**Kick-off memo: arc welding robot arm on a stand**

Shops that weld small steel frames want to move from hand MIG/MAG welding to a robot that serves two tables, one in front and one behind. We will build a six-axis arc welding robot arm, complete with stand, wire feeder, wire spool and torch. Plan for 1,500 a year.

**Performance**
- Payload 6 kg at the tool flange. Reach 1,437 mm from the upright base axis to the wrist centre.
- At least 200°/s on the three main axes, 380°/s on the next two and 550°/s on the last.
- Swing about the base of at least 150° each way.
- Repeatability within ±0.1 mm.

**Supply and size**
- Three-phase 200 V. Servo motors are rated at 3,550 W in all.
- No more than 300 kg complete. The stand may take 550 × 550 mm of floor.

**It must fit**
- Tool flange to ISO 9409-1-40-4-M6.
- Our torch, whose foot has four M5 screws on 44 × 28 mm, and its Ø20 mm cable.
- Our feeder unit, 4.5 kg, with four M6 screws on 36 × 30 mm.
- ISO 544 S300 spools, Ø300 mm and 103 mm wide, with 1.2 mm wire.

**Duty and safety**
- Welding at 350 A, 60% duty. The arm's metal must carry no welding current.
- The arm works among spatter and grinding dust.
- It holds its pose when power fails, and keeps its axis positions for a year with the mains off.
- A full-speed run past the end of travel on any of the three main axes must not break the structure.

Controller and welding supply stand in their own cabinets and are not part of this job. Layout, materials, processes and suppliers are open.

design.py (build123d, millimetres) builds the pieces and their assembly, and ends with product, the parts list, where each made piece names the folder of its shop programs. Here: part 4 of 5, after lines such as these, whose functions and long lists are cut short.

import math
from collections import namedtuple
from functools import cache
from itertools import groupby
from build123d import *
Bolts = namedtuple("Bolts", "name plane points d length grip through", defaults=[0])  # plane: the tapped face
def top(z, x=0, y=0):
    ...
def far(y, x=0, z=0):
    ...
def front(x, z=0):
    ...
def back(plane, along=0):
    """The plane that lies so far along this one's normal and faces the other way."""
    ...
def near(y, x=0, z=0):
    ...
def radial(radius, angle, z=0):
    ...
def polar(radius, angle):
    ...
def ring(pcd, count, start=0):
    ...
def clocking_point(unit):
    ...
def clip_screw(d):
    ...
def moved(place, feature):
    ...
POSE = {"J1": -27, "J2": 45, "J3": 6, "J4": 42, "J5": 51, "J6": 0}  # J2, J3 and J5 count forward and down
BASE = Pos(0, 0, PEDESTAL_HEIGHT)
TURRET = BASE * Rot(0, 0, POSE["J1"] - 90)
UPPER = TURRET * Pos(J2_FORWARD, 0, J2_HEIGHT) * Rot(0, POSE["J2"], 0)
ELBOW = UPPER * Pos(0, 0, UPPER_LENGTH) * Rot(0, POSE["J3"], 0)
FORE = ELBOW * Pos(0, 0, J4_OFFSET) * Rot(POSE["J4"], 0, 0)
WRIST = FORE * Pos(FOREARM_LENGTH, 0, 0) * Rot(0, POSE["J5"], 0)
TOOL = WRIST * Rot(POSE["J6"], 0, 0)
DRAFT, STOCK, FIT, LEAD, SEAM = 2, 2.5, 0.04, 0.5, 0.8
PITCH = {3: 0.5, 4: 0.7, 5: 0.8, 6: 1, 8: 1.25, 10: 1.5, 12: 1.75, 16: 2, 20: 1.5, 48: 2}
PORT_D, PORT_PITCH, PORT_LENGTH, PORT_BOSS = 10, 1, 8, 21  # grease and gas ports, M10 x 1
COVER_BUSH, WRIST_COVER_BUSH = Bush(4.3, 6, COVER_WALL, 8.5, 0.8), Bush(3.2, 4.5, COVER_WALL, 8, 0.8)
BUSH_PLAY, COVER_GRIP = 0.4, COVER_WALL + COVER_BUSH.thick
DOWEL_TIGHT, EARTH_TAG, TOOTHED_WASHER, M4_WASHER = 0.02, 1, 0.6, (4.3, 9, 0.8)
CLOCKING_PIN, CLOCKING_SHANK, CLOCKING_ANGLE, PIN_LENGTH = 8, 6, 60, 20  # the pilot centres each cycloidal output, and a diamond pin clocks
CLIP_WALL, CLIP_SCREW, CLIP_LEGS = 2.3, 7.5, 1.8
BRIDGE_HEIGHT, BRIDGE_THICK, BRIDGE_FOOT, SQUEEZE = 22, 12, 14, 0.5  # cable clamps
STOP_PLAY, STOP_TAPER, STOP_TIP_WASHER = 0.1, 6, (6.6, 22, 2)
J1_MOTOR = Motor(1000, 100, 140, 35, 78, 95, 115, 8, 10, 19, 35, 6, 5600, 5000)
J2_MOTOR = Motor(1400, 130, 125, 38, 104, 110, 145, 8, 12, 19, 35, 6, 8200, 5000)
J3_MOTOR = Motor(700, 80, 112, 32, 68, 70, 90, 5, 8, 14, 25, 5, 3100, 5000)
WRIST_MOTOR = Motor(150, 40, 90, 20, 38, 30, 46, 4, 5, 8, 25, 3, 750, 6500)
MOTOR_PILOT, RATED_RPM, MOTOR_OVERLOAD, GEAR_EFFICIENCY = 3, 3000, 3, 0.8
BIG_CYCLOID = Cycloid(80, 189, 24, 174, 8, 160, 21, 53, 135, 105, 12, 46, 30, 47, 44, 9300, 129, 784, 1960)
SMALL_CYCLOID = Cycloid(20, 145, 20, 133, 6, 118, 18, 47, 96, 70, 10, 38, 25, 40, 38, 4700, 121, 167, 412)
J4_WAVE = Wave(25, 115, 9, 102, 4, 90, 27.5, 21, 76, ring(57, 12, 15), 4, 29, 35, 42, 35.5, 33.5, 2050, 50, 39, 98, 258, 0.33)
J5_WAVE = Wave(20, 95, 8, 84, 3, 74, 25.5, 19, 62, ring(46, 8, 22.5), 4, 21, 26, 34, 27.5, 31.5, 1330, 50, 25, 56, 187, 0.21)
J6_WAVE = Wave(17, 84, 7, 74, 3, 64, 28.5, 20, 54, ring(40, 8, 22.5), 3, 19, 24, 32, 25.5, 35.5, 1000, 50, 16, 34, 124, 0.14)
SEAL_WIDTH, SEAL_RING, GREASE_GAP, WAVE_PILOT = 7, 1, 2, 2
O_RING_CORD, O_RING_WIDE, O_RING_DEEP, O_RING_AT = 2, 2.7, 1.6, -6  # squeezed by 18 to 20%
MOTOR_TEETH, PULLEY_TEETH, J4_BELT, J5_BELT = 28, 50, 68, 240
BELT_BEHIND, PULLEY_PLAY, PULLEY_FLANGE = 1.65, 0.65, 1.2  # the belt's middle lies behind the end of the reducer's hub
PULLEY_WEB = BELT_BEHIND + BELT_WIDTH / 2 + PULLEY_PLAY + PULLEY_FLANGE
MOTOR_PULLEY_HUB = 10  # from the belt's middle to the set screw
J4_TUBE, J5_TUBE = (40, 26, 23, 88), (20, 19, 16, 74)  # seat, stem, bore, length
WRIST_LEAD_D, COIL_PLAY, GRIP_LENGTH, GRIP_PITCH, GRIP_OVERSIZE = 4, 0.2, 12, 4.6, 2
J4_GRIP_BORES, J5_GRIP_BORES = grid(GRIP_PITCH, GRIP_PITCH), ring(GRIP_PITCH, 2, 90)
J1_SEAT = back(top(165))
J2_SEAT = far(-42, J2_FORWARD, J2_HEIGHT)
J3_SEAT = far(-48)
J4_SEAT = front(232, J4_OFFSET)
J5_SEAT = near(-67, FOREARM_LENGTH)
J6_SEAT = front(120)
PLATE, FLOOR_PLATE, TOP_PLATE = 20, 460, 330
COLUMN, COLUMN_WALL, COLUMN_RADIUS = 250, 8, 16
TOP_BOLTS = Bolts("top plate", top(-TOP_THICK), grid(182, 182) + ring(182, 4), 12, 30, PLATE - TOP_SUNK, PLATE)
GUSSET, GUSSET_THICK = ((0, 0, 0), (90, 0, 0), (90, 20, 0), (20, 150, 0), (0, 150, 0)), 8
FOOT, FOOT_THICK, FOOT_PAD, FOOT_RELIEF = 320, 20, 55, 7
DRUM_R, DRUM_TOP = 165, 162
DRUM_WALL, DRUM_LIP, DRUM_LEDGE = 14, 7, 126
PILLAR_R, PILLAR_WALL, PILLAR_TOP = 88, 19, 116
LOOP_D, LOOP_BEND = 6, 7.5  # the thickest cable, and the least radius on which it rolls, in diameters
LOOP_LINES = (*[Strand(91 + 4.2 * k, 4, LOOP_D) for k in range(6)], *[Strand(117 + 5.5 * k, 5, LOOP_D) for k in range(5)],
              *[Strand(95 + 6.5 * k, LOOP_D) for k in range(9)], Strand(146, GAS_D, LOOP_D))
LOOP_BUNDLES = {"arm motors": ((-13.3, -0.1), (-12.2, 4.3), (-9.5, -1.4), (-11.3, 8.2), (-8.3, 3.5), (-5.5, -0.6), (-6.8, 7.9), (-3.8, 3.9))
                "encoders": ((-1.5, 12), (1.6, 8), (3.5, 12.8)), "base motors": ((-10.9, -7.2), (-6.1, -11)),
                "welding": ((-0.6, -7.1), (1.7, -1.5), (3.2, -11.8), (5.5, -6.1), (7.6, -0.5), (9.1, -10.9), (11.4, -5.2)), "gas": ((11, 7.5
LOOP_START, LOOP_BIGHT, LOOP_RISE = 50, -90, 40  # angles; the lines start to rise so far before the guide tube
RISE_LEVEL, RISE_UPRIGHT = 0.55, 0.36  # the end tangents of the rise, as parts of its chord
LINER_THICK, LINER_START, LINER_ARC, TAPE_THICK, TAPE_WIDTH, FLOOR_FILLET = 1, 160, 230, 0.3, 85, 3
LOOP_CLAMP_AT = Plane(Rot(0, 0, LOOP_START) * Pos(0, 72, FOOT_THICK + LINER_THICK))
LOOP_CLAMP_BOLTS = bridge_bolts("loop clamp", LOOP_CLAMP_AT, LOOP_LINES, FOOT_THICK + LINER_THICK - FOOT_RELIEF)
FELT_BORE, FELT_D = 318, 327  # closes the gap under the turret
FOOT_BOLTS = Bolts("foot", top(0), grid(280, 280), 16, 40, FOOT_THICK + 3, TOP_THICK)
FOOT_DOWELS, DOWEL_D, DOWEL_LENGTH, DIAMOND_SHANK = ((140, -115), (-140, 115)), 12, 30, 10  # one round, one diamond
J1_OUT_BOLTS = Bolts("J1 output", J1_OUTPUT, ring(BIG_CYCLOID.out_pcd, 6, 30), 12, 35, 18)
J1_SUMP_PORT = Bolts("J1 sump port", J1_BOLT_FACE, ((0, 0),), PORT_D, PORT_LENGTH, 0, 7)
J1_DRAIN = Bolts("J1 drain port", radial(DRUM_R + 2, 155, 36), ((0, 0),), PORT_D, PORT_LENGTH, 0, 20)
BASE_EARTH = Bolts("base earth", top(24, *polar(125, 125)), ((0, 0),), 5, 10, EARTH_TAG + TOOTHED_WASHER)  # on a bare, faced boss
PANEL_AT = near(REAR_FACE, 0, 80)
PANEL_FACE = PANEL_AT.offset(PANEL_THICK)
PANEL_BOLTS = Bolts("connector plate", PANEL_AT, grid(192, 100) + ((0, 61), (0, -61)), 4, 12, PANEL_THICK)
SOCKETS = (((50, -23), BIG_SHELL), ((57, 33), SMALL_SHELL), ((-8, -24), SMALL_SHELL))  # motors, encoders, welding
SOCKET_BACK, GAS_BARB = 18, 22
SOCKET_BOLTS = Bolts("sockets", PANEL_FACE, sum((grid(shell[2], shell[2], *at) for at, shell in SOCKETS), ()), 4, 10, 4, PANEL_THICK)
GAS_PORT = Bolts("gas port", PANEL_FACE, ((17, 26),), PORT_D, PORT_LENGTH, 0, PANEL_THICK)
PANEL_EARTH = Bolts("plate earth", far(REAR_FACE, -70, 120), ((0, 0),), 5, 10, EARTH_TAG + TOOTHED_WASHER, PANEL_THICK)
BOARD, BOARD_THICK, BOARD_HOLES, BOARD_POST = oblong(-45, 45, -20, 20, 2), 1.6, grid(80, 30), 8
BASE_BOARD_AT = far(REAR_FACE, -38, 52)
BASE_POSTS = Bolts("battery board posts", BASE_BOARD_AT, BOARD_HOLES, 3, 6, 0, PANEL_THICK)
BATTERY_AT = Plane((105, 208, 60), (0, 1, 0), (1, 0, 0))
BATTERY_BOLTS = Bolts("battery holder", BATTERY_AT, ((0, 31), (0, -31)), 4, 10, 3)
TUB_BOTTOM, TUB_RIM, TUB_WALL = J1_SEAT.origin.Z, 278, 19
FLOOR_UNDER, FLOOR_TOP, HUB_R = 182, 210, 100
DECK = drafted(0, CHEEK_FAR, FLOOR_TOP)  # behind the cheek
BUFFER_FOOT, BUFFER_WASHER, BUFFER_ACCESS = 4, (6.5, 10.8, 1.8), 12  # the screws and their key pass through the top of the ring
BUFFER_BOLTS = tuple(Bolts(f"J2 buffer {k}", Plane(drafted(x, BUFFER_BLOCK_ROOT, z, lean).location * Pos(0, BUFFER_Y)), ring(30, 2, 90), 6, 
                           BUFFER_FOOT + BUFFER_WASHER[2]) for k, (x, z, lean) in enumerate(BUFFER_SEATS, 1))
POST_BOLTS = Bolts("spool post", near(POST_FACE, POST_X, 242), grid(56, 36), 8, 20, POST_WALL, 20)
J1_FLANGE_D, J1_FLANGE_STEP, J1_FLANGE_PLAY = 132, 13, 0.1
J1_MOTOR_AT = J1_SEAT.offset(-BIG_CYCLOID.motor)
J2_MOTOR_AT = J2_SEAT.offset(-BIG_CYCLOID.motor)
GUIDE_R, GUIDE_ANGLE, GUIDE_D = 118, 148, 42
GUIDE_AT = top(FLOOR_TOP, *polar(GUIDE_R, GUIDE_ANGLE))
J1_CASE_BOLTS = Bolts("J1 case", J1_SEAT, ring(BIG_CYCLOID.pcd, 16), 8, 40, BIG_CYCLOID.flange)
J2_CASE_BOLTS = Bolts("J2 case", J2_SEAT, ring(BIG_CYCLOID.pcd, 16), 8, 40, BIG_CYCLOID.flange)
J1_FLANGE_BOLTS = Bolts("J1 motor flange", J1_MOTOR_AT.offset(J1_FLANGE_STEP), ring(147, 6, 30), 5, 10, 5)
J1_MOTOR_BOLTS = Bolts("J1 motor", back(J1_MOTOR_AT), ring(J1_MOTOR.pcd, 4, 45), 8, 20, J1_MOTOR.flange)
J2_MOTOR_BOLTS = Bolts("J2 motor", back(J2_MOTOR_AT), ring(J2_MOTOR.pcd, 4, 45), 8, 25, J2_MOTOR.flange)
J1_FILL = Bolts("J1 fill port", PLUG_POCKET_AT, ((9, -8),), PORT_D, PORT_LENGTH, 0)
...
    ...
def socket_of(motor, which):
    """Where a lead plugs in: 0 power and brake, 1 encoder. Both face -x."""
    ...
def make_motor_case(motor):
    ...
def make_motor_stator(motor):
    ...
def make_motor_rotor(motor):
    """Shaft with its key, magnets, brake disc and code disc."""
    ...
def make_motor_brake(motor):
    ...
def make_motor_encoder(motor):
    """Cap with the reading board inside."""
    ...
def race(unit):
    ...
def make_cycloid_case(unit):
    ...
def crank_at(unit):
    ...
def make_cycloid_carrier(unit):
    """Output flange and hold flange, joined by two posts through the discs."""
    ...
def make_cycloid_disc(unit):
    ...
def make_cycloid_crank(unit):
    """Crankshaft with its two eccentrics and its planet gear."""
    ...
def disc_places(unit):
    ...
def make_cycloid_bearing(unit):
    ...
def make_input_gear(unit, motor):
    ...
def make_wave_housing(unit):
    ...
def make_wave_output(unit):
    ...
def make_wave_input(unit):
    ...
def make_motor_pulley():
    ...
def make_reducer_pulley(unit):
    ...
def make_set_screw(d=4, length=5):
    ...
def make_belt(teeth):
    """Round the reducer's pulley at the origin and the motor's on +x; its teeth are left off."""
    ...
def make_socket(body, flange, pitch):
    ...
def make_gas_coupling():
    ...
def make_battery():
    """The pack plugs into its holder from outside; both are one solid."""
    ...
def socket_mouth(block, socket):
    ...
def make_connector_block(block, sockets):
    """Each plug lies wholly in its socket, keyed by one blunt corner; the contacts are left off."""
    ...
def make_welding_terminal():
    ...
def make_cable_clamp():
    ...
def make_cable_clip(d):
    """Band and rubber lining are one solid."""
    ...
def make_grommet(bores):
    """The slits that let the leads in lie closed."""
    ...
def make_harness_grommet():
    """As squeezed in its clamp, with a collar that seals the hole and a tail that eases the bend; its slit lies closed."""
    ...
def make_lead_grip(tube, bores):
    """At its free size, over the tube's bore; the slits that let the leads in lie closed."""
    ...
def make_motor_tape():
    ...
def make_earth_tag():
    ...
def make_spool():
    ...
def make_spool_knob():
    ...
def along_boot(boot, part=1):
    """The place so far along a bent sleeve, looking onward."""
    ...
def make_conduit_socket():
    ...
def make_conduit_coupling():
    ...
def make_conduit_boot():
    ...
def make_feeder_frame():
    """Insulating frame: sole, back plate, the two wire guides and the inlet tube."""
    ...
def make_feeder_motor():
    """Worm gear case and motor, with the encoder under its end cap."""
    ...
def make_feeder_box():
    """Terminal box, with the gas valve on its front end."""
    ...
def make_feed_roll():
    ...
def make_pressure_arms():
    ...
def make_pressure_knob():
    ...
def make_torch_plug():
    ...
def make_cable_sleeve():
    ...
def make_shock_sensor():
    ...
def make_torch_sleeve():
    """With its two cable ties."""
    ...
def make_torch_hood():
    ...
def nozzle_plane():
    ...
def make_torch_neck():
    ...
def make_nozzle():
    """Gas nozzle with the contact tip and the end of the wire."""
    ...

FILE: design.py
# ================================================================ where the pieces lie
FRAMES = {"base": BASE, "turret": TURRET, "upper arm": UPPER, "elbow": ELBOW, "forearm": FORE, "wrist": WRIST, "tool": TOOL,
          "J1 rotor": TURRET, "J2 rotor": TURRET, "J3 rotor": ELBOW, "J4 input": ELBOW, "J5 input": FORE, "J6 rotor": WRIST}


def on(frame, plane, along=0):
    return frame * plane.offset(along).location


def toward(place, sign=1, axis=(0, 0, 1)):
    return list(((place * Pos(axis)).position - place.position) * sign)


J1, J2, J3 = on(TURRET, J1_SEAT), on(TURRET, J2_SEAT), on(ELBOW, J3_SEAT)
J4, J5, J6 = on(ELBOW, J4_SEAT), on(FORE, J5_SEAT), on(WRIST, J6_SEAT)
J1_OUT, J2_OUT, J3_OUT = on(BASE, J1_SEAT), on(UPPER, ARM_FOOT, -BIG_CYCLOID.out), on(UPPER, ARM_HEAD, -SMALL_CYCLOID.out)
J4_OUT, J5_OUT, J6_OUT = on(FORE, ROOT_OUTPUT, -J4_WAVE.out), on(WRIST, WRIST_OUTPUT, -J5_WAVE.out), on(TOOL, J6_SEAT)
M1, M2, M3 = on(TURRET, J1_MOTOR_AT) * Rot(0, 0, 90), on(TURRET, J2_MOTOR_AT), on(ELBOW, J3_MOTOR_AT) * Rot(0, 0, 90)
M4, M5, M6 = on(ELBOW, J4_MOTOR_AT) * Rot(0, 0, 180), on(FORE, J5_MOTOR_AT), on(WRIST, J6_MOTOR_AT) * Rot(0, 0, 180)
PULLEY4, PULLEY5 = J4 * Pos(0, 0, -J4_WAVE.end - BELT_BEHIND), J5 * Pos(0, 0, -J5_WAVE.end - BELT_BEHIND)
BELT4, BELT5 = PULLEY4 * Rot(0, 0, -90), PULLEY5 * Rot(0, 0, 180 + J5_BELT_ANGLE)
MOTOR_PULLEYS = (M4 * Pos(0, 0, (M4.inverse() * PULLEY4).position.Z) * Rot(180, 0, 0), M5 * Pos(0, 0, (M5.inverse() * PULLEY5).position.Z))
STOPS = (on(TURRET, J1_STOP.plane), on(ELBOW, J3_STOP.plane))
J1_TIP_BOLT, J3_TIP_BOLT = (moved(stop.plane.location, stop_tip(stop)) for stop in (J1_STOP, J3_STOP))
BUSHED = [bolts.name for bolts in (*CAP_BOLTS, *HOOD_BOLTS, SIDE_COVER_BOLTS, BELT_COVER_BOLTS, ROOT_COVER_BOLTS)]
COUPLING = J6 * Pos(0, 0, -J6_WAVE.end) * Rot(0, 0, 180)
SPOOL, FEED, TORCH = on(TURRET, SPOOL_AT), ELBOW * FEEDER, on(TOOL, TORCH_AT)
AHEAD, ASTERN, NEARER, FARTHER, UPWARD, DOWN = (1, 0, 0), (-1, 0, 0), (0, 1, 0), (0, -1, 0), (0, 0, 1), (0, 0, -1)
EARTH_TAGS = tuple(bolts.plane.location * Pos(*bolts.points[0], TOOTHED_WASHER) * Rot(0, 0, turn)
                   for bolts, turn in ((BASE_EARTH, 90), (ARM_EARTH, ARM_EARTH_ANGLE), (PANEL_EARTH, -90)))
FEED_IN, FEED_OUT = on(FEED, back(front(FEEDER_INLET))), on(FEED, front(0))


def hub_bolts(name, seat, unit, grip):
    return Bolts(name, back(seat, -unit.end), ring(unit.hub_pcd, 6), 3, round(grip) + 4, grip)


def gear_bolt(name, seat, unit, motor, length):
    floor = motor.shaft_length - unit.motor
    return Bolts(name, seat.offset(floor), ((0, 0),), motor.key, length, unit.gear_end + SEAL_RING - floor)


def small_motor_bolts(name, plane):
    return Bolts(name, back(plane), SMALL_MOTOR_HOLES, 4, 10, WRIST_MOTOR.flange)


def board_bolts(name, posts):
    return Bolts(name, posts.plane.offset(BOARD_POST), posts.points, 3, 6, BOARD_THICK)

SCREWS = {"base": (TOP_BOLTS, J1_OUT_BOLTS, PANEL_BOLTS, SOCKET_BOLTS, BATTERY_BOLTS, BASE_EARTH, PANEL_EARTH, LOOP_CLAMP_BOLTS,
                   board_bolts("battery board", BASE_POSTS)),
          "turret": (J1_CASE_BOLTS, J2_CASE_BOLTS, J1_FLANGE_BOLTS, J1_MOTOR_BOLTS, J2_MOTOR_BOLTS, LID_BOLTS, TURRET_BLOCK_BOLTS,
                     BRACKET_BOLTS, CLAMP_BOLTS, *CLIP_BOLTS, POST_BOLTS, SHELF_BOLTS, STAY_BOLTS, WELD_BLOCK_BOLTS, J1_STOP_BOLT, J1_TIP_BOLT,
                     *BUFFER_BOLTS),
          "upper arm": (J2_OUT_BOLTS, J3_OUT_BOLTS, ARM_EARTH, *CAP_BOLTS, *HOOD_BOLTS, *ARM_CLAMP_BOLTS),
          "elbow": (J3_CASE_BOLTS, J3_MOTOR_BOLTS, RING_BOLTS, J4_CASE_BOLTS, J4_PLATE_BOLTS, small_motor_bolts("J4 motor", J4_MOTOR_AT), HATCH_BOLTS,
                    SIDE_COVER_BOLTS, ELBOW_BLOCK_BOLTS, HOSE_CLIP_BOLT, board_bolts("torch board", ELBOW_POSTS), FEEDER_FOOT_BOLTS, FEEDER_BOLTS,
                    ENTRY_BOLTS, *ENTRY_CROSS_BOLTS, J3_TIP_BOLT, COIL_CLIP_BOLT),
          "forearm": (J4_OUT_BOLTS, J5_CASE_BOLTS, J5_PLATE_BOLTS, small_motor_bolts("J5 motor", J5_MOTOR_AT), GUARD_BOLTS, BELT_COVER_BOLTS,
                      ROOT_COVER_BOLTS),
          "wrist": (J5_OUT_BOLTS, J6_HOUSING_BOLTS, J6_CASE_BOLTS, small_motor_bolts("J6 motor", J6_MOTOR_AT), WRIST_COVER_BOLTS),
          "tool": (J6_OUT_BOLTS, TOOL_BOLTS, HOLDER_BOLTS, TORCH_BOLTS),
          "J1 rotor": (gear_bolt("J1 gear", J1_SEAT, BIG_CYCLOID, J1_MOTOR, 70),),
          "J2 rotor": (gear_bolt("J2 gear", J2_SEAT, BIG_CYCLOID, J2_MOTOR, 70),),
          "J3 rotor": (gear_bolt("J3 gear", J3_SEAT, SMALL_CYCLOID, J3_MOTOR, 60),),
          "J4 input": (hub_bolts("J4 pulley", J4_SEAT, J4_WAVE, PULLEY_WEB),),
          "J5 input": (hub_bolts("J5 pulley", J5_SEAT, J5_WAVE, PULLEY_WEB),),
          "J6 rotor": (hub_bolts("J6 coupling", J6_SEAT, J6_WAVE, COUPLING_GRIP)._replace(points=COUPLING_HOLES),)}
Screw = namedtuple("Screw", "copy size body pattern place")


@cache
def all_screws():
    screws = []
    for body, patterns in SCREWS.items():
        for bolts in patterns:
            for u, v in bolts.points:
                number = 1 + sum(s.size == (bolts.d, bolts.length) for s in screws)
                screws.append(Screw(f"Cap screw M{bolts.d}x{bolts.length}-{number}", (bolts.d, bolts.length), body, bolts.name,
                                    on(FRAMES[body], bolts.plane) * Pos(u, v, bolts.grip)))
    return screws


def cap_screws(d, length):
    return [s.place * make_cap_screw(d, length) for s in all_screws() if s.size == (d, length)]


def bushed_screws():
    """The screws of the covers, each under the name of its bush."""
    return {f"Cover bush-{k}": screw for k, screw in enumerate((s for s in all_screws() if s.pattern in BUSHED), 1)}


def cable(d, colour, *runs):
    """Each run is a link and points in its frame; a point (x, y, z, way) fixes the direction there."""
    stops = [(link, FRAMES[link] * Pos(point[:3]), point[3:]) for link, *points in runs for point in points]
    at = [place.position for _, place, _ in stops]
    through = []
    for k, (link, place, way) in enumerate(stops):
        come, go = at[k] - at[k - 1], at[(k + 1) % len(at)] - at[k]
        heading = Vector(toward(place, 1, way[0])) if way else come * (go.length / come.length) + go * (come.length / go.length)
        through.append([link, list(at[k]), list(heading.normalized())])
    return {"d": d, "finish": colour, "through": through}


def plug_of(link, place, motor, which):
    """The last point of a lead: its motor's socket."""
    local = FRAMES[link].inverse() * place * Pos(socket_of(motor, which))
    return *local.position, toward(local, 1, AHEAD)


def within(place, *points):
    """Points of a fitting's frame, in the frame of its link."""
    return [(*(place * Pos(point[:3])).position, *(toward(place, 1, way) for way in point[3:])) for point in points]


def in_clip(clip, across=0, up=0, way=FARTHER):
    return within(clip.plane.location, *[(across, along * way[1], CLIP_WALL + clip.d / 2 + up, way) for along in (-6, 6)])


def out_of(boot, place=Pos(), way=UPWARD):
    return within(place * along_boot(boot), (0, 0, 0, way))


def at_socket(block, socket, way, run=0):
    """A lead's straight run in and before a block's socket: it leaves UPWARD, or arrives DOWN."""
    return within(block.plane.location * socket_mouth(block, socket).location, (0, 0, -SOCKET_DEPTH, way), (0, 0, run, way))[::way[2]]


def at_turret(name, way=UPWARD):
    return at_socket(TURRET_BLOCK, TURRET_SOCKETS[name], way)


def at_elbow(name, way=UPWARD, run=0):
    return at_socket(ELBOW_BLOCK, ELBOW_SOCKETS[name], way, run)


def behind_panel(socket, du, dv):
    """A lead's first point, on the back of one of the connector plate's sockets."""
    (u, v), _ = SOCKETS[socket]
    return within(PANEL_FACE.location, (u + du, v + dv, -SOCKET_BACK, DOWN))[0]


def on_board(plane, u, v):
    return within(plane.location, (u, v, BOARD_POST + 2, DOWN))[0]


def trunk(*points):
    """The middle line of a bundle; its first and last points have a direction."""
    return Edge.make_spline([Vector(point[:3]) for point in points], [Vector(points[k][3]) for k in (0, -1)], scale=False)


def laid(middle, d, across, offset=(0, 0), order=1):
    """One line of a bundle. It keeps the offset (across, up) from the middle line that it has at the start, or with order -1 at the end."""
    steps, offset, points = round(middle.length / (2 * d)), Vector(offset), []
    for k in range(steps + 1)[::order]:
        way = middle % (k / steps)
        across = (across - way * across.dot(way)).normalized()
        points.append((*(middle @ (k / steps) + across * offset.X + way.cross(across) * offset.Y), tuple(way)))
    return points[::order]


def rolling_run(radius, d, lift):
    """Through the loop clamp, out along the floor, up round the bight and back. The bight stands taller for the curve of the ring."""
    low = LOOP_CLAMP_AT.origin.Z + lift + d / 2
    bight = ((LOOP_BEND * LOOP_D) ** -2 - radius ** -2) ** -0.5 + (LOOP_D - d) / 2 - lift

    def point(angle, turned_up):
        level, climb = polar(1, turned_up)
        angle -= math.degrees(bight * climb / radius)
        return *polar(radius, angle), low + bight * (1 - level), (*polar(level, angle - 90), climb)

    in_clamp = within(LOOP_CLAMP_AT.location, *[(radius, side * BRIDGE_THICK / 2, lift + d / 2, FARTHER) for side in (1, -1)])
    return [*in_clamp, *[point(angle, 0) for angle in range(LOOP_START, LOOP_BIGHT, -20)], *[point(LOOP_BIGHT, up) for up in range(0, 180, 15)],
            *[point(angle, 180) for angle in range(LOOP_BIGHT, POSE["J1"] - 90 + GUIDE_ANGLE - LOOP_RISE, 20)[:-1]]]


def j1_loop(bundle, service_loop, *lead_out):
    """The diameter and runs of each line in a bundle: from its socket round a service loop, through the rolling run, and up the guide tube."""
    places, lines = LOOP_BUNDLES[bundle], dict(zip(sum(LOOP_BUNDLES.values(), ()), LOOP_LINES))
    middle, guide = sum(map(Vector, places), Vector()) / len(places), Plane(Rot(0, 0, GUIDE_ANGLE) * Pos(GUIDE_R, 0))
    before = trunk(*service_loop[:-1], (*service_loop[-1], -LOOP_CLAMP_AT.y_dir))
    after = trunk(*within(guide.location, (middle.X, middle.Y, GUIDE_CLIP.plane.origin.Z + 3, UPWARD)), *lead_out)
    for place in places:
        line, offset = lines[place], Vector(place) - middle
        rolling = rolling_run(*line)
        start, end = radial(line.at, GUIDE_ANGLE - LOOP_RISE, rolling[-1][2]), guide.from_local_coords((*place, FLOOR_UNDER))
        chord = (end - start.origin).length
        rise = Edge.make_bezier(start.origin, start.origin + start.x_dir * RISE_LEVEL * chord, end - guide.z_dir * RISE_UPRIGHT * chord, end)
        yield (line.d, ("base", *laid(before, line.d, LOOP_CLAMP_AT.x_dir, offset, -1), *rolling),
               ("turret", *laid(rise, line.d, guide.x_dir), *laid(after, line.d, guide.x_dir, offset)))


def into_socket(run):
    """The run, carried on to the bottom of the socket at whose mouth it ends."""
    *mouth, way = run[-1]
    return *run, (*(Vector(*mouth) + Vector(way) * SOCKET_DEPTH), way)


def coiled(coil, out, along=0):
    """One of the wrist's leads round a coil, so far outside its middle line and along its axis, and by its tail into the cable tube."""
    hand, turns = math.copysign(1, coil.turns), abs(coil.turns)

    def point(part, radius, shift=0):
        angle = coil.start + hand * 360 * part
        return *polar(radius, angle), coil.pitch * part + shift, (*polar(1, angle + hand * 90), coil.pitch / math.tau / radius)

    outward = Vector(polar(1, coil.start + 360 * coil.turns))
    return within(coil.plane.location, *[point(k / 16, coil.radius + out, along) for k in range(round(16 * turns))],
                  *laid(trunk(point(turns, coil.radius), *coil.tail), WRIST_LEAD_D, outward, (out, -hand * along)))


def arm_run(line):
    """Through the lower clamp and hood, along the hollow of the upper arm, and out through the upper hood and clamp."""
    x, d, _ = ARM_LINES[line]
    (low, high), outside, inside = (hood.origin.Z for hood in HOODS_AT), ARM_FAR - d / 2, ARM_FAR + 24
    return ("upper arm", *[(x, y, z, UPWARD) for y, z in ((outside, low - 70), (outside, low - 46), (inside, low + 58), (inside, high - 58),
                                                          (outside, high + 46), (outside, high + 70))])


def spots(frame, bolts, along=0):
    return [on(frame, bolts.plane, along) * Pos(point) for point in bolts.points]


def pin_pair(frame, pins, over=0):
    """The places of a round dowel and a diamond pin, each half in its hole, with x along the line between them."""
    u, v, _ = Vector(pins.points[1]) - Vector(pins.points[0])
    return [place * Rot(0, 0, math.degrees(math.atan2(v, u))) * Rot(over, 0, 0) * Pos(0, 0, -PIN_LENGTH / 2) for place in spots(frame, pins)]


if __name__ == "__main__":
    gusset, hub_cap, hood, arm_clamp = make_gusset(), make_hub_cap(), make_cable_hood(), make_arm_clamp()
    plug, roll, knob = make_screw_plug(), make_feed_roll(), make_pressure_knob()
    big, small, wall = BIG_CYCLOID, SMALL_CYCLOID, DRUM_R - DRUM_WALL
    outputs = ((J1_OUT, big), (J2_OUT, big), (J3_OUT, small))
    clocking_pin = make_diamond_pin(CLOCKING_PIN, CLOCKING_SHANK, PIN_LENGTH)
    round_pins, diamond_pins = zip(pin_pair(TOOL, HOLDER_PINS, 180), pin_pair(TOOL, TORCH_PINS))
    sockets = [on(BASE, PANEL_FACE) * Pos(at) * make_socket(*shell) for at, shell in SOCKETS]
    tags = [frame * place for frame, place in zip((BASE, UPPER, BASE), EARTH_TAGS)]
    round_dowel, diamond = (BASE * Pos(u, v, -DOWEL_LENGTH / 2) * Rot(0, 0, math.degrees(math.atan2(v, u))) for u, v in FOOT_DOWELS)
    ports = [spots(frame, port)[0] for frame, port in ((BASE, J1_DRAIN), (TURRET, J1_FILL), (TURRET, J2_FILL), (UPPER, ARM_DRAINS[0]),
                                                       (UPPER, ARM_DRAINS[1]), (ELBOW, J3_FILL))]
    belt_ports = spots(ELBOW, J4_KEY_PORTS) + spots(ELBOW, J4_GAUGE_PORT)
    cover_bush, entry_half = make_bush(COVER_BUSH), make_entry_clamp()
    assembly = Compound(children=[
        Pos() * make_floor_plate(),  # Floor plate-1
        Pos(0, 0, PLATE) * make_column(),  # Column-1
        *[Rot(0, 0, 90 * k) * far(GUSSET_THICK / 2, COLUMN / 2, PLATE).location * gusset for k in range(4)],  # Gusset
        on(BASE, TOP_BOLTS.plane, -PLATE) * make_head_plate(),  # Head plate-1
        BASE * make_top_plate(),  # Top plate-1
        BASE * make_base(),  # Base-1
        round_dowel * make_dowel(DOWEL_D, DOWEL_LENGTH),  # Foot dowel-1
        diamond * make_diamond_pin(DOWEL_D, DIAMOND_SHANK, DOWEL_LENGTH),  # Diamond pin-1
        on(BASE, top(FOOT_THICK)) * make_floor_liner(),  # Floor liner-1
        on(BASE, top(FOOT_THICK + FLOOR_FILLET + 1)) * lining(PILLAR_R, PILLAR_R + TAPE_THICK, TAPE_WIDTH),  # Pillar tape-1
        on(BASE, top(FOOT_THICK + FLOOR_FILLET + 1)) * lining(wall - TAPE_THICK, wall, TAPE_WIDTH),  # Wall tape-1
        on(BASE, LOOP_CLAMP_AT) * make_loop_clamp(),  # Loop clamp-1
        on(BASE, top(DRUM_TOP)) * plain_ring(FELT_BORE, FELT_D, TUB_BOTTOM - DRUM_TOP),  # Felt seal-1
        *[on(BASE, plane) * make_hose_fitting() for plane in (J1_SUMP_PORT.plane, back(J1_DRAIN.plane, -J1_DRAIN.through))],  # Hose fitting
        *[place * plain_ring(17, 30, 3) for place in spots(BASE, FOOT_BOLTS, FOOT_THICK)],  # Foot washer
        *[place * hexagon_stud(24, 10, FOOT_BOLTS.d, FOOT_BOLTS.length) for place in spots(BASE, FOOT_BOLTS, FOOT_BOLTS.grip)],  # Foot bolt
        on(BASE, PANEL_AT) * make_connector_plate(),  # Connector plate-1
        sockets[0],  # Motor socket-1
        sockets[1],  # Encoder socket-1
        sockets[2],  # Welding socket-1
        spots(BASE, GAS_PORT)[0] * make_gas_coupling(),  # Gas coupling-1
        *[place * hexagon_stud(5.5, BOARD_POST, 3, 6, 6) for place in spots(BASE, BASE_POSTS) + spots(ELBOW, ELBOW_POSTS)],  # Board post
        on(BASE, BASE_BOARD_AT, BOARD_POST) * make_battery_board(),  # Battery board-1
        on(BASE, BATTERY_AT) * make_battery(),  # Encoder battery-1
        TURRET * make_turret(),  # Turret-1
        on(TURRET, J1_MOTOR_BOLTS.plane) * make_j1_motor_flange(),  # J1 motor flange-1
        on(TURRET, J1_MOTOR_BOLTS.plane, O_RING_AT) * make_o_ring(J1_FLANGE_D),  # Flange O-ring-1
        on(TURRET, GUIDE_AT) * make_guide_tube(),  # Guide tube-1
        on(TURRET, LID) * make_turret_cover(),  # Turret cover-1
        on(TURRET, DECK) * make_cable_bracket(),  # Cable bracket-1

        on(TURRET, CLAMP_AT) * make_cable_clamp(),  # Cable clamp-1
        on(TURRET, HARNESS_CLIP.plane) * make_cable_clip(HARNESS_CLIP.d),  # Cable clip-1
        on(TURRET, LEAD_CLIP.plane) * make_cable_clip(LEAD_CLIP.d),  # Lead clip-1
        on(TURRET, GUIDE_CLIP.plane) * make_cable_clip(GUIDE_CLIP.d),  # Guide clip-1
        *[place * make_earth_tag() for place in tags],  # Earth tag
        *[place * Pos(0, 0, -TOOTHED_WASHER) * plain_ring(5.3, 10, TOOTHED_WASHER) for place in tags],  # Toothed washer
        on(TURRET, TURRET_BLOCK.plane) * make_connector_block(TURRET_BLOCK, TURRET_SOCKETS),  # Turret block-1
        on(TURRET, WELD_BLOCK.plane) * make_welding_terminal(),  # Welding terminal-1
        on(ELBOW, ELBOW_BLOCK.plane) * make_connector_block(ELBOW_BLOCK, ELBOW_SOCKETS),  # Connector block-1
        STOPS[0] * make_stop_pin(),  # Stop pin-1
        STOPS[0] * plain_ring(J1_STOP.d, J1_STOP.sleeve, J1_STOP.length),  # Stop sleeve-1
        STOPS[1] * make_j3_stop_pin(),  # J3 stop pin-1
        STOPS[1] * plain_ring(J3_STOP.d, J3_STOP.sleeve, J3_STOP.length),  # J3 stop sleeve-1
        *[place * plain_ring(*STOP_TIP_WASHER) for place in spots(TURRET, J1_TIP_BOLT) + spots(ELBOW, J3_TIP_BOLT)],  # Sleeve washer
        on(ELBOW, J3_STOP_SCREW.plane, -2) * make_set_screw(J3_STOP_SCREW.d, J3_STOP_SCREW.length),  # Stop set screw-1
        *[on(TURRET, seat.plane) * make_buffer() for seat in BUFFER_BOLTS],  # J2 buffer
        *[on(TURRET, seat.plane) * make_buffer_pad() for seat in BUFFER_BOLTS],  # J2 buffer pad
        *[place * plain_ring(*BUFFER_WASHER) for seat in BUFFER_BOLTS for place in spots(TURRET, seat, BUFFER_FOOT)],  # Buffer lock washer
        *[place * Pos(*clocking_point(unit), unit.out - PIN_LENGTH / 2) * Rot(0, 0, CLOCKING_ANGLE) * clocking_pin for place, unit in outputs],  # Clocking dowel
        *[place * plug for place in ports],  # Grease plug
        *[place * make_cycloid_case(big) for place in (J1, J2)],  # Cycloid 80 case
        *[place * Pos(0, 0, O_RING_AT) * make_o_ring(big.pilot) for place in (J1, J2)],  # Cycloid 80 O-ring
        *[place * Pos(0, 0, z) * make_cycloid_bearing(big) for place in (J1, J2) for z in (-12, big.flange)],  # Cycloid 80 main bearing
        *[on(place, back(top(big.out - 9))) * make_shaft_seal(big.out_d - FIT, 2 * race(big)) for place in (J1, J2)],  # Cycloid 80 output seal
        *[place * make_cycloid_carrier(big) for place in (J1_OUT, J2_OUT)],  # Cycloid 80 carrier
        *[place * throw * make_cycloid_disc(big) for place in (J1_OUT, J2_OUT) for throw in disc_places(big)],  # Cycloid 80 disc
        *[place * Pos(point) * make_cycloid_crank(big) for place in (J1_OUT, J2_OUT) for point in crank_at(big)],  # Cycloid 80 crank
        *[place * Pos(0, 0, big.motor) * make_input_gear(big, J1_MOTOR) for place in (M1, M2)],  # Cycloid 80 input gear
        *[place * Pos(0, 0, big.gear_end) * plain_ring(6.2, 10, SEAL_RING) for place in (J1, J2)],  # Sealing ring 6
        *[place * Pos(0, 0, -big.back - GREASE_GAP - SEAL_WIDTH) * make_shaft_seal(big.hub, big.seal) for place in (J1, J2)],  # Input seal 30
        *[place * make_cycloid_case(small) for place in (J3,)],  # Cycloid 20 case
        *[place * Pos(0, 0, O_RING_AT) * make_o_ring(small.pilot) for place in (J3,)],  # Cycloid 20 O-ring
        *[place * Pos(0, 0, z) * make_cycloid_bearing(small) for place in (J3,) for z in (-12, small.flange)],  # Cycloid 20 main bearing
        *[on(place, back(top(small.out - 9))) * make_shaft_seal(small.out_d - FIT, 2 * race(small)) for place in (J3,)],  # Cycloid 20 output seal
        *[place * make_cycloid_carrier(small) for place in (J3_OUT,)],  # Cycloid 20 carrier
        *[place * throw * make_cycloid_disc(small) for place in (J3_OUT,) for throw in disc_places(small)],  # Cycloid 20 disc
        *[place * Pos(point) * make_cycloid_crank(small) for place in (J3_OUT,) for point in crank_at(small)],  # Cycloid 20 crank
        *[place * Pos(0, 0, small.motor) * make_input_gear(small, J3_MOTOR) for place in (M3,)],  # Cycloid 20 input gear
        J3 * Pos(0, 0, small.gear_end) * plain_ring(5.2, 9, SEAL_RING),  # Sealing ring 5-1
        *[place * Pos(0, 0, -small.back - GREASE_GAP - SEAL_WIDTH) * make_shaft_seal(small.hub, small.seal) for place in (J3,)],  # Input seal 25
        M1 * make_motor_case(J1_MOTOR),  # J1 motor case-1
        M1 * make_motor_stator(J1_MOTOR),  # J1 motor stator-1
        M1 * make_motor_rotor(J1_MOTOR),  # J1 motor rotor-1
        M1 * make_motor_brake(J1_MOTOR),  # J1 motor brake-1
        M1 * make_motor_encoder(J1_MOTOR),  # J1 motor encoder-1
        M2 * make_motor_case(J2_MOTOR),  # J2 motor case-1
        M2 * make_motor_stator(J2_MOTOR),  # J2 motor stator-1
        M2 * make_motor_rotor(J2_MOTOR),  # J2 motor rotor-1
        M2 * make_motor_brake(J2_MOTOR),  # J2 motor brake-1
        M2 * make_motor_encoder(J2_MOTOR),  # J2 motor encoder-1
        M3 * make_motor_case(J3_MOTOR),  # J3 motor case-1
        M3 * make_motor_stator(J3_MOTOR),  # J3 motor stator-1
        M3 * make_motor_rotor(J3_MOTOR),  # J3 motor rotor-1
        M3 * make_motor_brake(J3_MOTOR),  # J3 motor brake-1
        M3 * make_motor_encoder(J3_MOTOR),  # J3 motor encoder-1
        *[place * make_motor_case(WRIST_MOTOR) for place in (M4, M5, M6)],  # Wrist motor case
        *[place * make_motor_stator(WRIST_MOTOR) for place in (M4, M5, M6)],  # Wrist motor stator
        *[place * make_motor_rotor(WRIST_MOTOR) for place in (M4, M5, M6)],  # Wrist motor rotor
        *[place * make_motor_brake(WRIST_MOTOR) for place in (M4, M5, M6)],  # Wrist motor brake
        *[place * make_motor_encoder(WRIST_MOTOR) for place in (M4, M5, M6)],  # Wrist motor encoder
        TURRET * make_spool_post(),  # Spool post-1
        TURRET * make_post_shelf(),  # Post shelf-1
        on(TURRET, STAY_AT) * make_guard_stay(),  # Guard stay-1
        SPOOL * make_spindle(),  # Spindle-1
        SPOOL * Pos(0, 0, SPINDLE_COLLAR) * make_friction_washer(),  # Friction washer-1
        SPOOL * Pos(0, 0, HUB_START) * make_spool_hub(),  # Spool hub-1
        SPOOL * Pos(*DRIVE_PIN.points[0], HUB_START) * make_drive_pin(),  # Drive pin-1
        SPOOL * Pos(0, 0, SPOOL_MIDDLE) * make_spool(),  # Spool-1
        SPOOL * Pos(0, 0, SPOOL_MIDDLE + 5 - SPOOL_WIDTH / 2) * plain_ring(SPOOL_CORE, WINDING_D, SPOOL_WIDTH - 10),  # Welding wire-1
        SPOOL * Pos(0, 0, SPRING_SEAT) * plain_ring(SPINDLE_D, 28, SPRING_WASHER),  # Spring seat-1
        SPOOL * Pos(0, 0, SPRING_SEAT + SPRING_WASHER) * make_spool_spring(),  # Spool spring-1
        SPOOL * Pos(0, 0, SPRING_END) * plain_ring(13, 37, STOP_WASHER),  # Stop washer-1
        SPOOL * Pos(0, 0, SPRING_END + STOP_WASHER) * make_lock_nut(),  # Lock nut-1
        SPOOL * Pos(0, 0, SPOOL_MIDDLE + SPOOL_WIDTH / 2) * make_spool_knob(),  # Spool knob-1
        spots(TURRET, CONDUIT_HOLE)[0] * make_conduit_socket(),  # Conduit socket-1
        spots(TURRET, CONDUIT_HOLE, -SHELF_THICK)[0] * Rot(180, 0, 0) * make_conduit_nut(),  # Conduit nut-1
        on(TURRET, SHELF_BOLTS.plane) * make_spatter_guard(),  # Spatter guard-1
        *[place * make_bush(SPATTER_BUSH) for place in spots(TURRET, SHELF_BOLTS) + spots(TURRET, STAY_BOLTS)],  # Guard bush
        *[screw.place * Pos(0, 0, -COVER_GRIP) * cover_bush for screw in bushed_screws().values()],  # Cover bush
        *[place * make_bush(WRIST_COVER_BUSH) for place in spots(WRIST, WRIST_COVER_BOLTS)],  # Wrist cover bush
        UPPER * make_upper_arm(),  # Upper arm-1
        *[place * plain_ring(*J2_WASHER) for place in spots(UPPER, J2_OUT_BOLTS, ARM_SEAT_WALL)],  # J2 washer
        *[place * plain_ring(*J3_WASHER) for place in spots(UPPER, J3_OUT_BOLTS, ARM_SEAT_WALL)],  # J3 washer
        *[on(UPPER, plane) * hub_cap for plane in CAPS_AT],  # Hub cap
        *[on(UPPER, plane) * hood for plane in HOODS_AT],  # Cable hood
        *[on(UPPER, bolts.plane) * arm_clamp for bolts in ARM_CLAMP_BOLTS],  # Arm clamp
        ELBOW * make_elbow_housing(),  # Elbow housing-1
        on(ELBOW, ENTRY_AT) * make_harness_grommet(),  # Harness grommet-1
        *[ELBOW * place * entry_half for place in ENTRY_HALVES],  # Entry clamp
        spots(ELBOW, LEAD_HOLES)[0] * make_grommet(((0, 0),)),  # Lead grommet-1
        spots(ELBOW, LEAD_HOLES)[1] * make_grommet(TWIN_BORES),  # Twin grommet-1
        *[place * plug for place in belt_ports],  # Belt port plug
        on(ELBOW, HOSE_CLIP.plane) * make_cable_clip(HOSE_CLIP.d),  # Hose clip-1
        on(ELBOW, SIDE_COVER_BOLTS.plane) * make_side_cover(),  # Side cover-1
        on(ELBOW, HATCH_AT) * make_elbow_hatch(),  # Elbow hatch-1
        on(ELBOW, ELBOW_BOARD_AT, BOARD_POST) * make_torch_board(),  # Torch board-1
        J4 * make_j4_ring(),  # J4 ring-1
        *[place * hexagon_stud(7, J4_PILLAR, 4, J4_PILLARS.length, PILLAR_TAPPED) for place in spots(ELBOW, J4_PILLARS)],  # J4 pillar
        on(ELBOW, J4_PLATE_AT) * make_j4_motor_plate(),  # J4 motor plate-1
        *[place * plain_ring(*GUIDE_SHIM) for place in spots(ELBOW, J4_GUIDES, MOTOR_PLATE)],  # Guide shim
        *[place * plain_ring(*WAVE_WASHER) for place in spots(ELBOW, J4_GUIDES, MOTOR_PLATE + GUIDE_SHIM[2])],  # Wave washer
        *[place * make_shoulder_screw() for place in spots(ELBOW, J4_GUIDES)],  # Shoulder screw
        spots(ELBOW, COIL_POST_THREAD)[0] * hexagon_stud(8, COIL_POST, COIL_POST_THREAD.d, COIL_POST_THREAD.length, 10),  # Coil post-1
        on(ELBOW, COIL_CLIP.plane) * make_cable_clip(COIL_CLIP.d),  # Coil clip-1
        on(ELBOW, top(J4_MOTOR_AT.origin.Z + WRIST_MOTOR.frame / 2)) * make_motor_tape(),  # Motor tape-1
        J4 * make_wave_housing(J4_WAVE),  # Wave 25 housing-1
        J4_OUT * make_wave_output(J4_WAVE),  # Wave 25 output-1
        J4 * make_wave_input(J4_WAVE),  # Wave 25 input-1
        PULLEY4 * make_reducer_pulley(J4_WAVE),  # J4 pulley-1
        J5 * make_wave_housing(J5_WAVE),  # Wave 20 housing-1
        J5_OUT * make_wave_output(J5_WAVE),  # Wave 20 output-1
        J5 * make_wave_input(J5_WAVE),  # Wave 20 input-1
        PULLEY5 * make_reducer_pulley(J5_WAVE),  # Reducer pulley-1
        *[place * make_motor_pulley() for place in MOTOR_PULLEYS],  # Motor pulley
        *[on(place, near(WRIST_MOTOR.shaft / 2 + 5, 0, MOTOR_PULLEY_HUB)) * make_set_screw() for place in MOTOR_PULLEYS],  # Set screw
        on(COUPLING, COUPLING_SCREW.plane, WRIST_MOTOR.shaft / 2 + COUPLING_SCREW.length - COUPLING_R) * make_set_screw(),  # Set screw-3
        spots(WRIST, KEY_PLUG)[0] * make_set_screw(),  # Set screw-4
        BELT4 * make_belt(J4_BELT),  # J4 belt-1
        BELT5 * make_belt(J5_BELT),  # J5 belt-1
        FORE * make_forearm(),  # Forearm-1
        on(FORE, ROOT_FACE, -ROOT_SPOT) * make_j4_cable_tube(),  # J4 cable tube-1
        on(FORE, ROOT_FACE, -ROOT_SPOT) * make_lead_grip(J4_TUBE, J4_GRIP_BORES),  # J4 lead grip-1
        on(FORE, ROOT_FACE) * make_root_cover(),  # Root cover-1
        on(FORE, J5_MOTOR_AT) * make_j5_motor_plate(),  # J5 motor plate-1
        *[place * plain_ring(*M4_WASHER) for place in spots(FORE, J5_PLATE_BOLTS, MOTOR_PLATE) + spots(ELBOW, J4_PLATE_BOLTS, MOTOR_PLATE)],  # Slot washer
        *[place * plain_ring(*M4_WASHER) for place in spots(FORE, J4_OUT_BOLTS, ROOT_THICK - ROOT_SPOT)],  # Root washer
        *[place * hexagon_stud(8, GUARD_POST, GUARD_POSTS.d, GUARD_POSTS.length, 10) for place in spots(FORE, GUARD_POSTS)],  # Guard post
        on(FORE, GUARD_BOLTS.plane) * make_lead_guard(),  # Lead guard-1
        *[on(FORE, clip.plane) * make_cable_clip(clip.d) for clip in WRIST_CLIPS],  # Wrist clip
        on(FORE, J5_SEAT, J5_WAVE.flange) * make_j5_ring(),  # J5 ring-1
        on(FORE, BELT_COVER_BOLTS.plane) * make_belt_cover(),  # Belt cover-1
        WRIST * make_wrist_body(),  # Wrist body-1
        on(WRIST, WRIST_OUTPUT, J5_OUT_BOLTS.grip) * make_j5_cable_tube(),  # J5 cable tube-1
        on(WRIST, WRIST_OUTPUT, J5_OUT_BOLTS.grip) * make_lead_grip(J5_TUBE, J5_GRIP_BORES),  # J5 lead grip-1
        on(WRIST, WRIST_COVER_BOLTS.plane) * make_wrist_cover(),  # Wrist cover-1
        J6 * make_j6_housing(),  # J6 housing-1
        COUPLING * make_j6_coupling(),  # J6 coupling-1
        J6 * make_wave_housing(J6_WAVE),  # Wave 17 housing-1
        J6_OUT * make_wave_output(J6_WAVE),  # Wave 17 output-1
        J6 * Rot(0, 0, COUPLING_TURN) * make_wave_input(J6_WAVE),  # Wave 17 input-1
        J6 * Pos(0, 0, J6_WAVE.flange) * make_nose_ring(),  # Nose ring-1
        J6 * Pos(0, 0, J6_WAVE.flange + NOSE_LENGTH) * Rot(180, 0, 0) * make_shaft_seal(FLANGE_D - FIT, NOSE_SEAL),  # Flange seal-1
        on(TOOL, J6_OUT_BOLTS.plane) * make_tool_flange(),  # Tool flange-1
        *[place * make_dowel(FLANGE_PIN, PIN_LENGTH) for place in round_pins],  # Flange dowel
        *[place * make_diamond_pin(FLANGE_PIN, TORCH_PIN_SHANK, PIN_LENGTH) for place in diamond_pins],  # Torch diamond pin
        on(TOOL, TOOL_FACE) * make_insulating_flange(),  # Insulating flange-1
        on(TOOL, TOOL_FACE) * Pos(0, FLANGE_PCD / 2, -PIN_LENGTH / 2) * make_dowel(FLANGE_PIN, PIN_LENGTH + INSULATING_THICK),  # Insulating dowel-1
        *[place * make_bush(TORCH_BUSH) for place in spots(TOOL, TOOL_BOLTS, INSULATING_THICK + TORCH_BUSH_RELIEF)],  # Insulating bush
        *[place * plain_ring(*TORCH_WASHER) for place in spots(TOOL, TOOL_BOLTS, TORCH_BUSH_SEAT + TORCH_BUSH.thick)],  # Torch washer
        on(TOOL, BRACKET_FACE) * make_torch_bracket(),  # Torch bracket-1
        TOOL * make_torch_holder(),  # Torch holder-1
        TORCH * make_shock_sensor(),  # Shock sensor-1
        TORCH * make_torch_hood(),  # Torch hood-1
        TORCH * make_torch_sleeve(),  # Torch sleeve-1
        TORCH * make_torch_neck(),  # Torch neck-1
        on(TORCH, nozzle_plane()) * make_nozzle(),  # Torch nozzle-1
        ELBOW * make_feeder_bracket(),  # Feeder bracket-1
        on(ELBOW, FEEDER_SHELF) * make_feeder_insulator(),  # Feeder insulator-1

        FEED * make_feeder_frame(),  # Feeder frame-1
        FEED * make_feeder_motor(),  # Feeder motor-1
        FEED * make_feeder_box(),  # Feeder box-1
        FEED * make_pressure_arms(),  # Pressure arms-1
        *[on(FEED, far(0, x, side * (FEED_ROLL_D / 2 + 0.2))) * roll for x in FEED_ROLLS for side in (1, -1)],  # Feed roll
        *[FEED * Pos(x, 0, 48) * knob for x in PRESSURE_KNOBS],  # Pressure knob
        FEED_IN * make_conduit_coupling(),  # Conduit coupling-1
        FEED_IN * make_conduit_boot(),  # Conduit boot-1
        FEED_OUT * make_torch_plug(),  # Torch plug-1
        FEED_OUT * make_cable_sleeve(),  # Cable sleeve-1
        *cap_screws(3, 6),  # Cap screw M3x6
        *cap_screws(3, 8),  # Cap screw M3x8
        *cap_screws(3, 10),  # Cap screw M3x10
        *cap_screws(3, 12),  # Cap screw M3x12
        *cap_screws(3, 20),  # Cap screw M3x20
        *cap_screws(4, 10),  # Cap screw M4x10
        *cap_screws(4, 12),  # Cap screw M4x12
        *cap_screws(4, 16),  # Cap screw M4x16
        *cap_screws(4, 20),  # Cap screw M4x20
        *cap_screws(4, 25),  # Cap screw M4x25
        *cap_screws(5, 10),  # Cap screw M5x10
        *cap_screws(5, 16),  # Cap screw M5x16
        *cap_screws(5, 20),  # Cap screw M5x20
        *cap_screws(5, 30),  # Cap screw M5x30
        *cap_screws(5, 40),  # Cap screw M5x40
        *cap_screws(5, 60),  # Cap screw M5x60
        *cap_screws(6, 16),  # Cap screw M6x16
        *cap_screws(6, 20),  # Cap screw M6x20
        *cap_screws(6, 25),  # Cap screw M6x25
        *cap_screws(6, 35),  # Cap screw M6x35
        *cap_screws(6, 70),  # Cap screw M6x70
        *cap_screws(8, 20),  # Cap screw M8x20
        *cap_screws(8, 25),  # Cap screw M8x25
        *cap_screws(8, 40),  # Cap screw M8x40
        *cap_screws(10, 35),  # Cap screw M10x35
        *cap_screws(12, 30),  # Cap screw M12x30
        *cap_screws(12, 35),  # Cap screw M12x35
    ])

    def copies(name, *numbers):
        return [f"{name}-{k}" for k in numbers or (1,)]

    def firsts(names):
        return [f"{name}-1" for name in names.split(", ")]

    def motor_parts(name, k=1):
        return [f"{name} motor {part}-{k}" for part in ("case", "stator", "brake", "encoder")]

    def case_parts(size, k):
        return [f"Cycloid {size} {part}-{k}" for part in ("case", "O-ring")] + copies(f"Cycloid {size} main bearing", 2 * k - 1, 2 * k)

    def output_parts(size, k):
        return [f"Cycloid {size} carrier-{k}"] + [f"Cycloid {size} {part}-{n}" for part in ("disc", "crank") for n in (2 * k - 1, 2 * k)]

    # ------------------------------------------------------------ pieces
    def made(material, finish, names):
        return {name: {"folder": name.lower().replace(" ", "_"), "material": material, "finish": finish} for name in names.split(", ")}

    def bought(name, material, finish, grams, threads=()):
        return {"bought": name, "material": material, "finish": finish, "grams": round(grams, 1), **({"threads": threads} if threads else {})}

    def thread(d, start, end, points=((0, 0),), male=False, pitch=None):
        return [{"male": male, "d": d, "pitch": pitch or PITCH[d], "from": [u, v, start], "to": [u, v, end]} for u, v in points]

    def motor_pieces(name, motor):
        sold = f"AC servo motor 200 V {motor.watts} W, frame {motor.frame}, {RATED_RPM} rpm rated, {motor.top_rpm} top, with 24 V spring brake and absolute encoder"
        end = thread(motor.key, motor.shaft_length, motor.shaft_length - 18) if motor is not WRIST_MOTOR else ()
        skin = "#55525c paint" if motor is J3_MOTOR else "#1c1a2a paint"
        return {f"{name} motor case": bought(sold, "aluminium", skin, 0.32 * motor.grams),
                f"{name} motor stator": bought(sold, "electrical steel", "copper", 0.3 * motor.grams),
                f"{name} motor rotor": bought(sold, "steel", "bright steel", 0.2 * motor.grams, end),
                f"{name} motor brake": bought(sold, "steel", "zinc steel", 0.14 * motor.grams),
                f"{name} motor encoder": bought(sold, "aluminium", "#85828a paint" if motor is J3_MOTOR else skin, 0.04 * motor.grams)}

    def cycloid_pieces(unit):
        sold, name = f"cycloidal reducer size {unit.size}, {unit.ratio} to 1, {unit.rated} N m, with bearings and input gear", f"Cycloid {unit.size}"
        tapped = thread(unit.out_screw, unit.out, unit.out - 21, ring(unit.out_pcd, 6, 30))
        return {f"{name} case": bought(sold, "alloy steel", "blackened steel", 0.27 * unit.grams),
                f"{name} carrier": bought(sold, "alloy steel", "grey steel", 0.4 * unit.grams, tapped),
                f"{name} disc": bought(sold, "bearing steel", "bright steel", 0.1 * unit.grams),
                f"{name} crank": bought(sold, "bearing steel", "bright steel", 0.02 * unit.grams),
                f"{name} main bearing": bought(sold, "bearing steel", "bright steel", 0.03 * unit.grams),
                f"{name} input gear": bought(sold, "case-hardening steel", "bright steel", 0.025 * unit.grams),
                f"{name} output seal": bought(f"rotary shaft seal {unit.out_d} x {2 * race(unit):g} x 7, type A, nbr", "rubber NBR", "black rubber",
                                              0.28 * unit.out_d),
                f"{name} O-ring": bought(sold, "rubber NBR", "black rubber", 2),
                f"Input seal {unit.hub}": bought(f"rotary shaft seal {unit.hub} x {unit.seal} x 7, type A, nbr", "rubber NBR", "black rubber", 15)}

    def wave_pieces(unit):
        sold = f"strain wave reducer, hollow unit {unit.size}, {unit.ratio} to 1, {unit.rated} N m, on crossed rollers for {unit.tilt} N m of tilt"
        name = f"Wave {unit.size}"
        return {f"{name} housing": bought(sold, "alloy steel", "grey steel", 0.73 * unit.grams),
                f"{name} output": bought(sold, "bearing steel", "bright steel", 0.2 * unit.grams,
                                         thread(unit.out_screw, unit.out, unit.out - 9, unit.out_holes)),
                f"{name} input": bought(sold, "alloy steel", "bright steel", 0.07 * unit.grams, thread(3, -unit.end, 5 - unit.end, ring(unit.hub_pcd, 6)))}

    DARK, PALE, STAND, POST = "#3d4456 paint", "#dddbd2 paint", "#84878a paint", "#4a4a4e paint"
    FEEDER_UNIT = "four-roll MAG feeder unit, 24 V 80 W gearmotor with encoder and 24 V gas valve"
    TORCH_UNIT = "curved welding torch 350 A, air-cooled, with shock sensor"
    SPOOL_UNIT, CONDUIT, TORCH_CABLE = "spool of 1.2 mm welding wire, part used", "liner conduit quick coupling with boot", "coaxial torch cable 350 A, feeder end"
    pieces = {
        **made("mild steel S235", STAND, "Floor plate, Column, Gusset, Head plate, Top plate"),
        **made("cast iron", DARK, "Base, Turret"),
        **made("mild steel S235", DARK, "Connector plate, Turret cover, Cable bracket"),
        **made("mild steel S235", POST, "Spool post, Post shelf, Guard stay, Spindle"),
        **made("mild steel S235", "black paint", "Feeder bracket"),
        **made("mild steel S235", "zinc steel", "J4 motor plate, J5 motor plate, Lead guard"),
        **made("structural steel S355", "blackened steel", "Stop pin, J2 buffer, J3 stop pin"),
        **made("steel C45", "blackened steel", "J1 motor flange, J6 coupling"),
        **made("steel C45", "nickel", "Tool flange"),
        **made("aluminium A356", PALE, "Upper arm, Elbow housing, Forearm, Wrist body"),
        **made("aluminium 5052-H32", PALE, "Elbow hatch"),
        **made("aluminium 6061-T6", PALE, "J4 ring, J5 ring, J6 housing, Nose ring"),
        **made("aluminium 6061-T6", "aluminium", "J4 cable tube, J5 cable tube, Torch bracket, Torch holder, Entry clamp"),
        **made("phenolic laminate", "#d9cfb4 plastic", "Insulating flange"),
        **made("PC-ABS V0", "#dddbd2 plastic", "Hub cap, Cable hood, Side cover, Belt cover, Wrist cover"),
        **made("PC-ABS V0", "#8d8a84 plastic", "Root cover"),
        **made("acetal (POM)", "black plastic", "Guide tube, Spool hub, Feeder insulator, Loop clamp, Arm clamp"),
        **made("PET", "white plastic", "Floor liner"),
        **made("PC", "clear", "Spatter guard"),
        **made("cork", "cork", "Friction washer"),
        **made("spring steel", "blackened steel", "Spool spring"),
        **made("FR4", "green plastic", "Battery board, Torch board"),
        **motor_pieces("J1", J1_MOTOR), **motor_pieces("J2", J2_MOTOR), **motor_pieces("J3", J3_MOTOR), **motor_pieces("Wrist", WRIST_MOTOR),
        **cycloid_pieces(big), **cycloid_pieces(small), **wave_pieces(J4_WAVE), **wave_pieces(J5_WAVE), **wave_pieces(J6_WAVE),
        **{f"Cap screw M{d}x{length}": {"bought": f"ISO4762 M{d}x{length}"} for d, length in sorted({s.size for s in all_screws()})},
        "Foot dowel": {"bought": f"ISO2338 {DOWEL_D}x{DOWEL_LENGTH}"},
        **{name: bought(f"diamond locating pin {d} x {length}, shank {shank} m6, hardened and ground", "steel", "bright steel", grams)
           for name, d, shank, length, grams in (("Diamond pin", DOWEL_D, DIAMOND_SHANK, DOWEL_LENGTH, 19),
                                                 ("Clocking dowel", CLOCKING_PIN, CLOCKING_SHANK, PIN_LENGTH, 4.9),
                                                 ("Torch diamond pin", FLANGE_PIN, TORCH_PIN_SHANK, PIN_LENGTH, 3))},
        "Flange dowel": {"bought": f"ISO2338 {FLANGE_PIN}x{PIN_LENGTH}"},
        "Drive pin": bought("slotted headless screw with shank ISO 2342 M8 x 20", "steel", "zinc steel", 7,
                            thread(DRIVE_PIN.d, 0, DRIVE_PIN.length, male=True)),
        **{name: bought(f"polyurethane tube {stop.d} x {stop.sleeve}, {stop.length} long, 90 Shore A", "TPU", "black rubber", grams)
           for name, stop, grams in (("Stop sleeve", J1_STOP, 13), ("J3 stop sleeve", J3_STOP, 20))},
        "Sleeve washer": bought("extra large washer ISO 7094 for M6, 6.6 by 22, 2 thick", "steel", "zinc steel", 5.4),
        "Stop set screw": {"bought": f"ISO4026 M{J3_STOP_SCREW.d}x{J3_STOP_SCREW.length}"},
        **{name: bought(f"flanged compression limiter {bush.bore} x {bush.d} x {bush.length}, flange {bush.flange}", "steel", "zinc steel", grams)
           for name, bush, grams in (("Cover bush", COVER_BUSH, 0.5), ("Wrist cover bush", WRIST_COVER_BUSH, 0.4), ("Guard bush", SPATTER_BUSH, 1.4))},
        "Insulating bush": bought("insulating collar bush for M6, 8 x 7, collar 13 x 2, glass-epoxy G10", "FR4", "#d9cfb4 plastic", 0.7),
        "Insulating dowel": bought(f"ground glass-epoxy rod G10, {FLANGE_PIN} x {PIN_LENGTH + INSULATING_THICK}", "FR4", "#d9cfb4 plastic", 1.2),
        "Torch washer": {"bought": "ISO7089 M6"},
        "Shoulder screw": bought("shoulder screw 5 x 6, M4, 12.9", "alloy steel 12.9", "blackened steel", 3.4, thread(4, -2, -8, male=True)),
        "Guide shim": bought("shim washer DIN 988, 5 by 10, 0.3 thick", "steel", "bright steel", 0.1),
        "Wave washer": {"bought": "DIN137 M5"},
        "Buffer lock washer": bought("wedge locking washer DIN 25201 for M6, 6.5 by 10.8, 1.8 thick", "steel", "zinc steel", 0.8),
        "J2 buffer pad": bought("self-adhesive polyurethane strip 30 x 60, 3 thick, 90 Shore A", "TPU", "black rubber", 6.5),
        "Felt seal": bought("self-adhesive felt strip 4.5 x 4, oiled, fitted 3 thick", "felt", "#3a3a3c felt", 6),
        **{f"{side} tape": {**bought("self-adhesive polyester slide film, 85 wide, 0.3 thick", "PET", "white plastic", grams), "flexible": True}
           for side, grams in (("Pillar", 9), ("Wall", 15))},
        "Hose fitting": bought("straight push-in fitting for 8 mm tube, taper thread M10x1", "brass", "brass", 20,
                               thread(PORT_D, 0, -PORT_LENGTH, male=True, pitch=PORT_PITCH)),
        "Foot washer": {"bought": "ISO7089 M16"},
        "Foot bolt": {"bought": f"ISO4017 M{FOOT_BOLTS.d}x{FOOT_BOLTS.length}"},
        "J2 washer": {"bought": "ISO7089 M12"},
        "J3 washer": {"bought": "ISO7089 M10"},
        **{f"{use} washer": {"bought": "ISO7089 M4"} for use in ("Slot", "Root")},
        "Toothed washer": bought("serrated contact washer DIN 6798 A for M5", "spring steel", "zinc steel", 0.3),
        "Conduit nut": {"bought": "ISO4035 M20x1.5"},
        "Lock nut": bought("flange nut with nylon insert DIN 6926 M12", "steel", "zinc steel", 22, thread(SPINDLE_THREAD, 0, LOCK_NUT)),
        "Stop washer": bought("large washer for M12, 13 by 37, 3 thick", "steel", "zinc steel", 22),
        "Spring seat": bought("shim washer DIN 988, 20 by 28, 1 thick", "steel", "bright steel", 2.4),
        "Set screw": {"bought": "ISO4026 M4x5"},
        **{name: bought("taper pipe plug DIN 906 M10x1, steel, with thread sealant", "mild steel S235", "zinc steel", 3.8,
                        thread(PORT_D, 0, -PORT_LENGTH, male=True, pitch=PORT_PITCH)) for name in ("Grease plug", "Belt port plug")},
        **{f"Sealing ring {d}": bought(f"flat sealing ring DIN 7603 {d} x {d + 4} x 1, copper, for M{d}", "copper", "copper", 0.4) for d in (5, 6)},
        "Flange O-ring": bought("O-ring 128 x 2, NBR 70", "rubber NBR", "black rubber", 1.6),
        "Harness grommet": bought("slit strain-relief grommet with bend tail, for a 16 mm cable, waist 22, collar 32", "rubber NBR", "black rubber", 10),
        **{name: bought(f"slit cable entry grommet for a 25 mm hole and an 8 mm wall, for {leads} of 8 mm", "rubber EPDM", "#d2d0c8 rubber", 6)
           for name, leads in (("Lead grommet", "one lead"), ("Twin grommet", "two leads"))},
        **{f"{use} clip": bought(f"lined cable clip for {clip.d} mm, with one M{clip_screw(clip.d)[0]} screw hole", "steel", "zinc steel", 2 + 0.45 * clip.d)
           for use, clip in (("Cable", HARNESS_CLIP), ("Lead", LEAD_CLIP), ("Guide", GUIDE_CLIP), ("Hose", HOSE_CLIP), ("Wrist", WRIST_CLIPS[0]),
                             ("Coil", COIL_CLIP))},
        **{f"{axis} lead grip": bought(f"slit multiple cable sealing insert {tube[2] + GRIP_OVERSIZE} x {GRIP_LENGTH}, for {len(bores)} leads of {WRIST_LEAD_D} mm",
                                       "rubber NBR", "black rubber", grams)
           for axis, tube, bores, grams in (("J4", J4_TUBE, J4_GRIP_BORES, 6.4), ("J5", J5_TUBE, J5_GRIP_BORES, 3.3))},
        "Motor tape": bought("self-adhesive polyester slide film, 24 wide, 0.3 thick", "PET", "white plastic", 0.5),
        "Earth tag": bought("insulated earth lug for M5 and 4 mm2", "copper", "#d8c23a plastic", 2),
        "Gas coupling": bought("gas hose bulkhead coupling M10x1", "brass", "brass", 22, thread(PORT_D, 0, -PORT_LENGTH, male=True, pitch=PORT_PITCH)),
        "Board post": bought("male-female hexagon standoff M3 x 8 + 6, brass", "brass", "brass", 1.8,
                             thread(3, 0, -6, male=True) + thread(3, BOARD_POST, BOARD_POST - 6)),
        "J4 pillar": bought("male-female hexagon standoff M4 x 40 + 8, steel", "steel", "zinc steel", 13.5,
                            thread(4, 0, -8, male=True) + thread(4, J4_PILLAR, J4_PILLAR - PILLAR_TAPPED)),
        "Guard post": bought("male-female hexagon standoff M5 x 20 + 8, steel", "steel", "zinc steel", 8.5,
                             thread(5, 0, -8, male=True) + thread(5, GUARD_POST, GUARD_POST - 10)),
        "Coil post": bought("male-female hexagon standoff M5 x 55 + 8, steel", "steel", "zinc steel", 23.5,
                            thread(5, 0, -8, male=True) + thread(5, COIL_POST, COIL_POST - 10)),
        "Motor socket": bought("keyed flange socket, shell 36, 52 poles, 250 V, 6 of 23 A and the rest of 13 A", "aluminium", "zinc steel", 210),
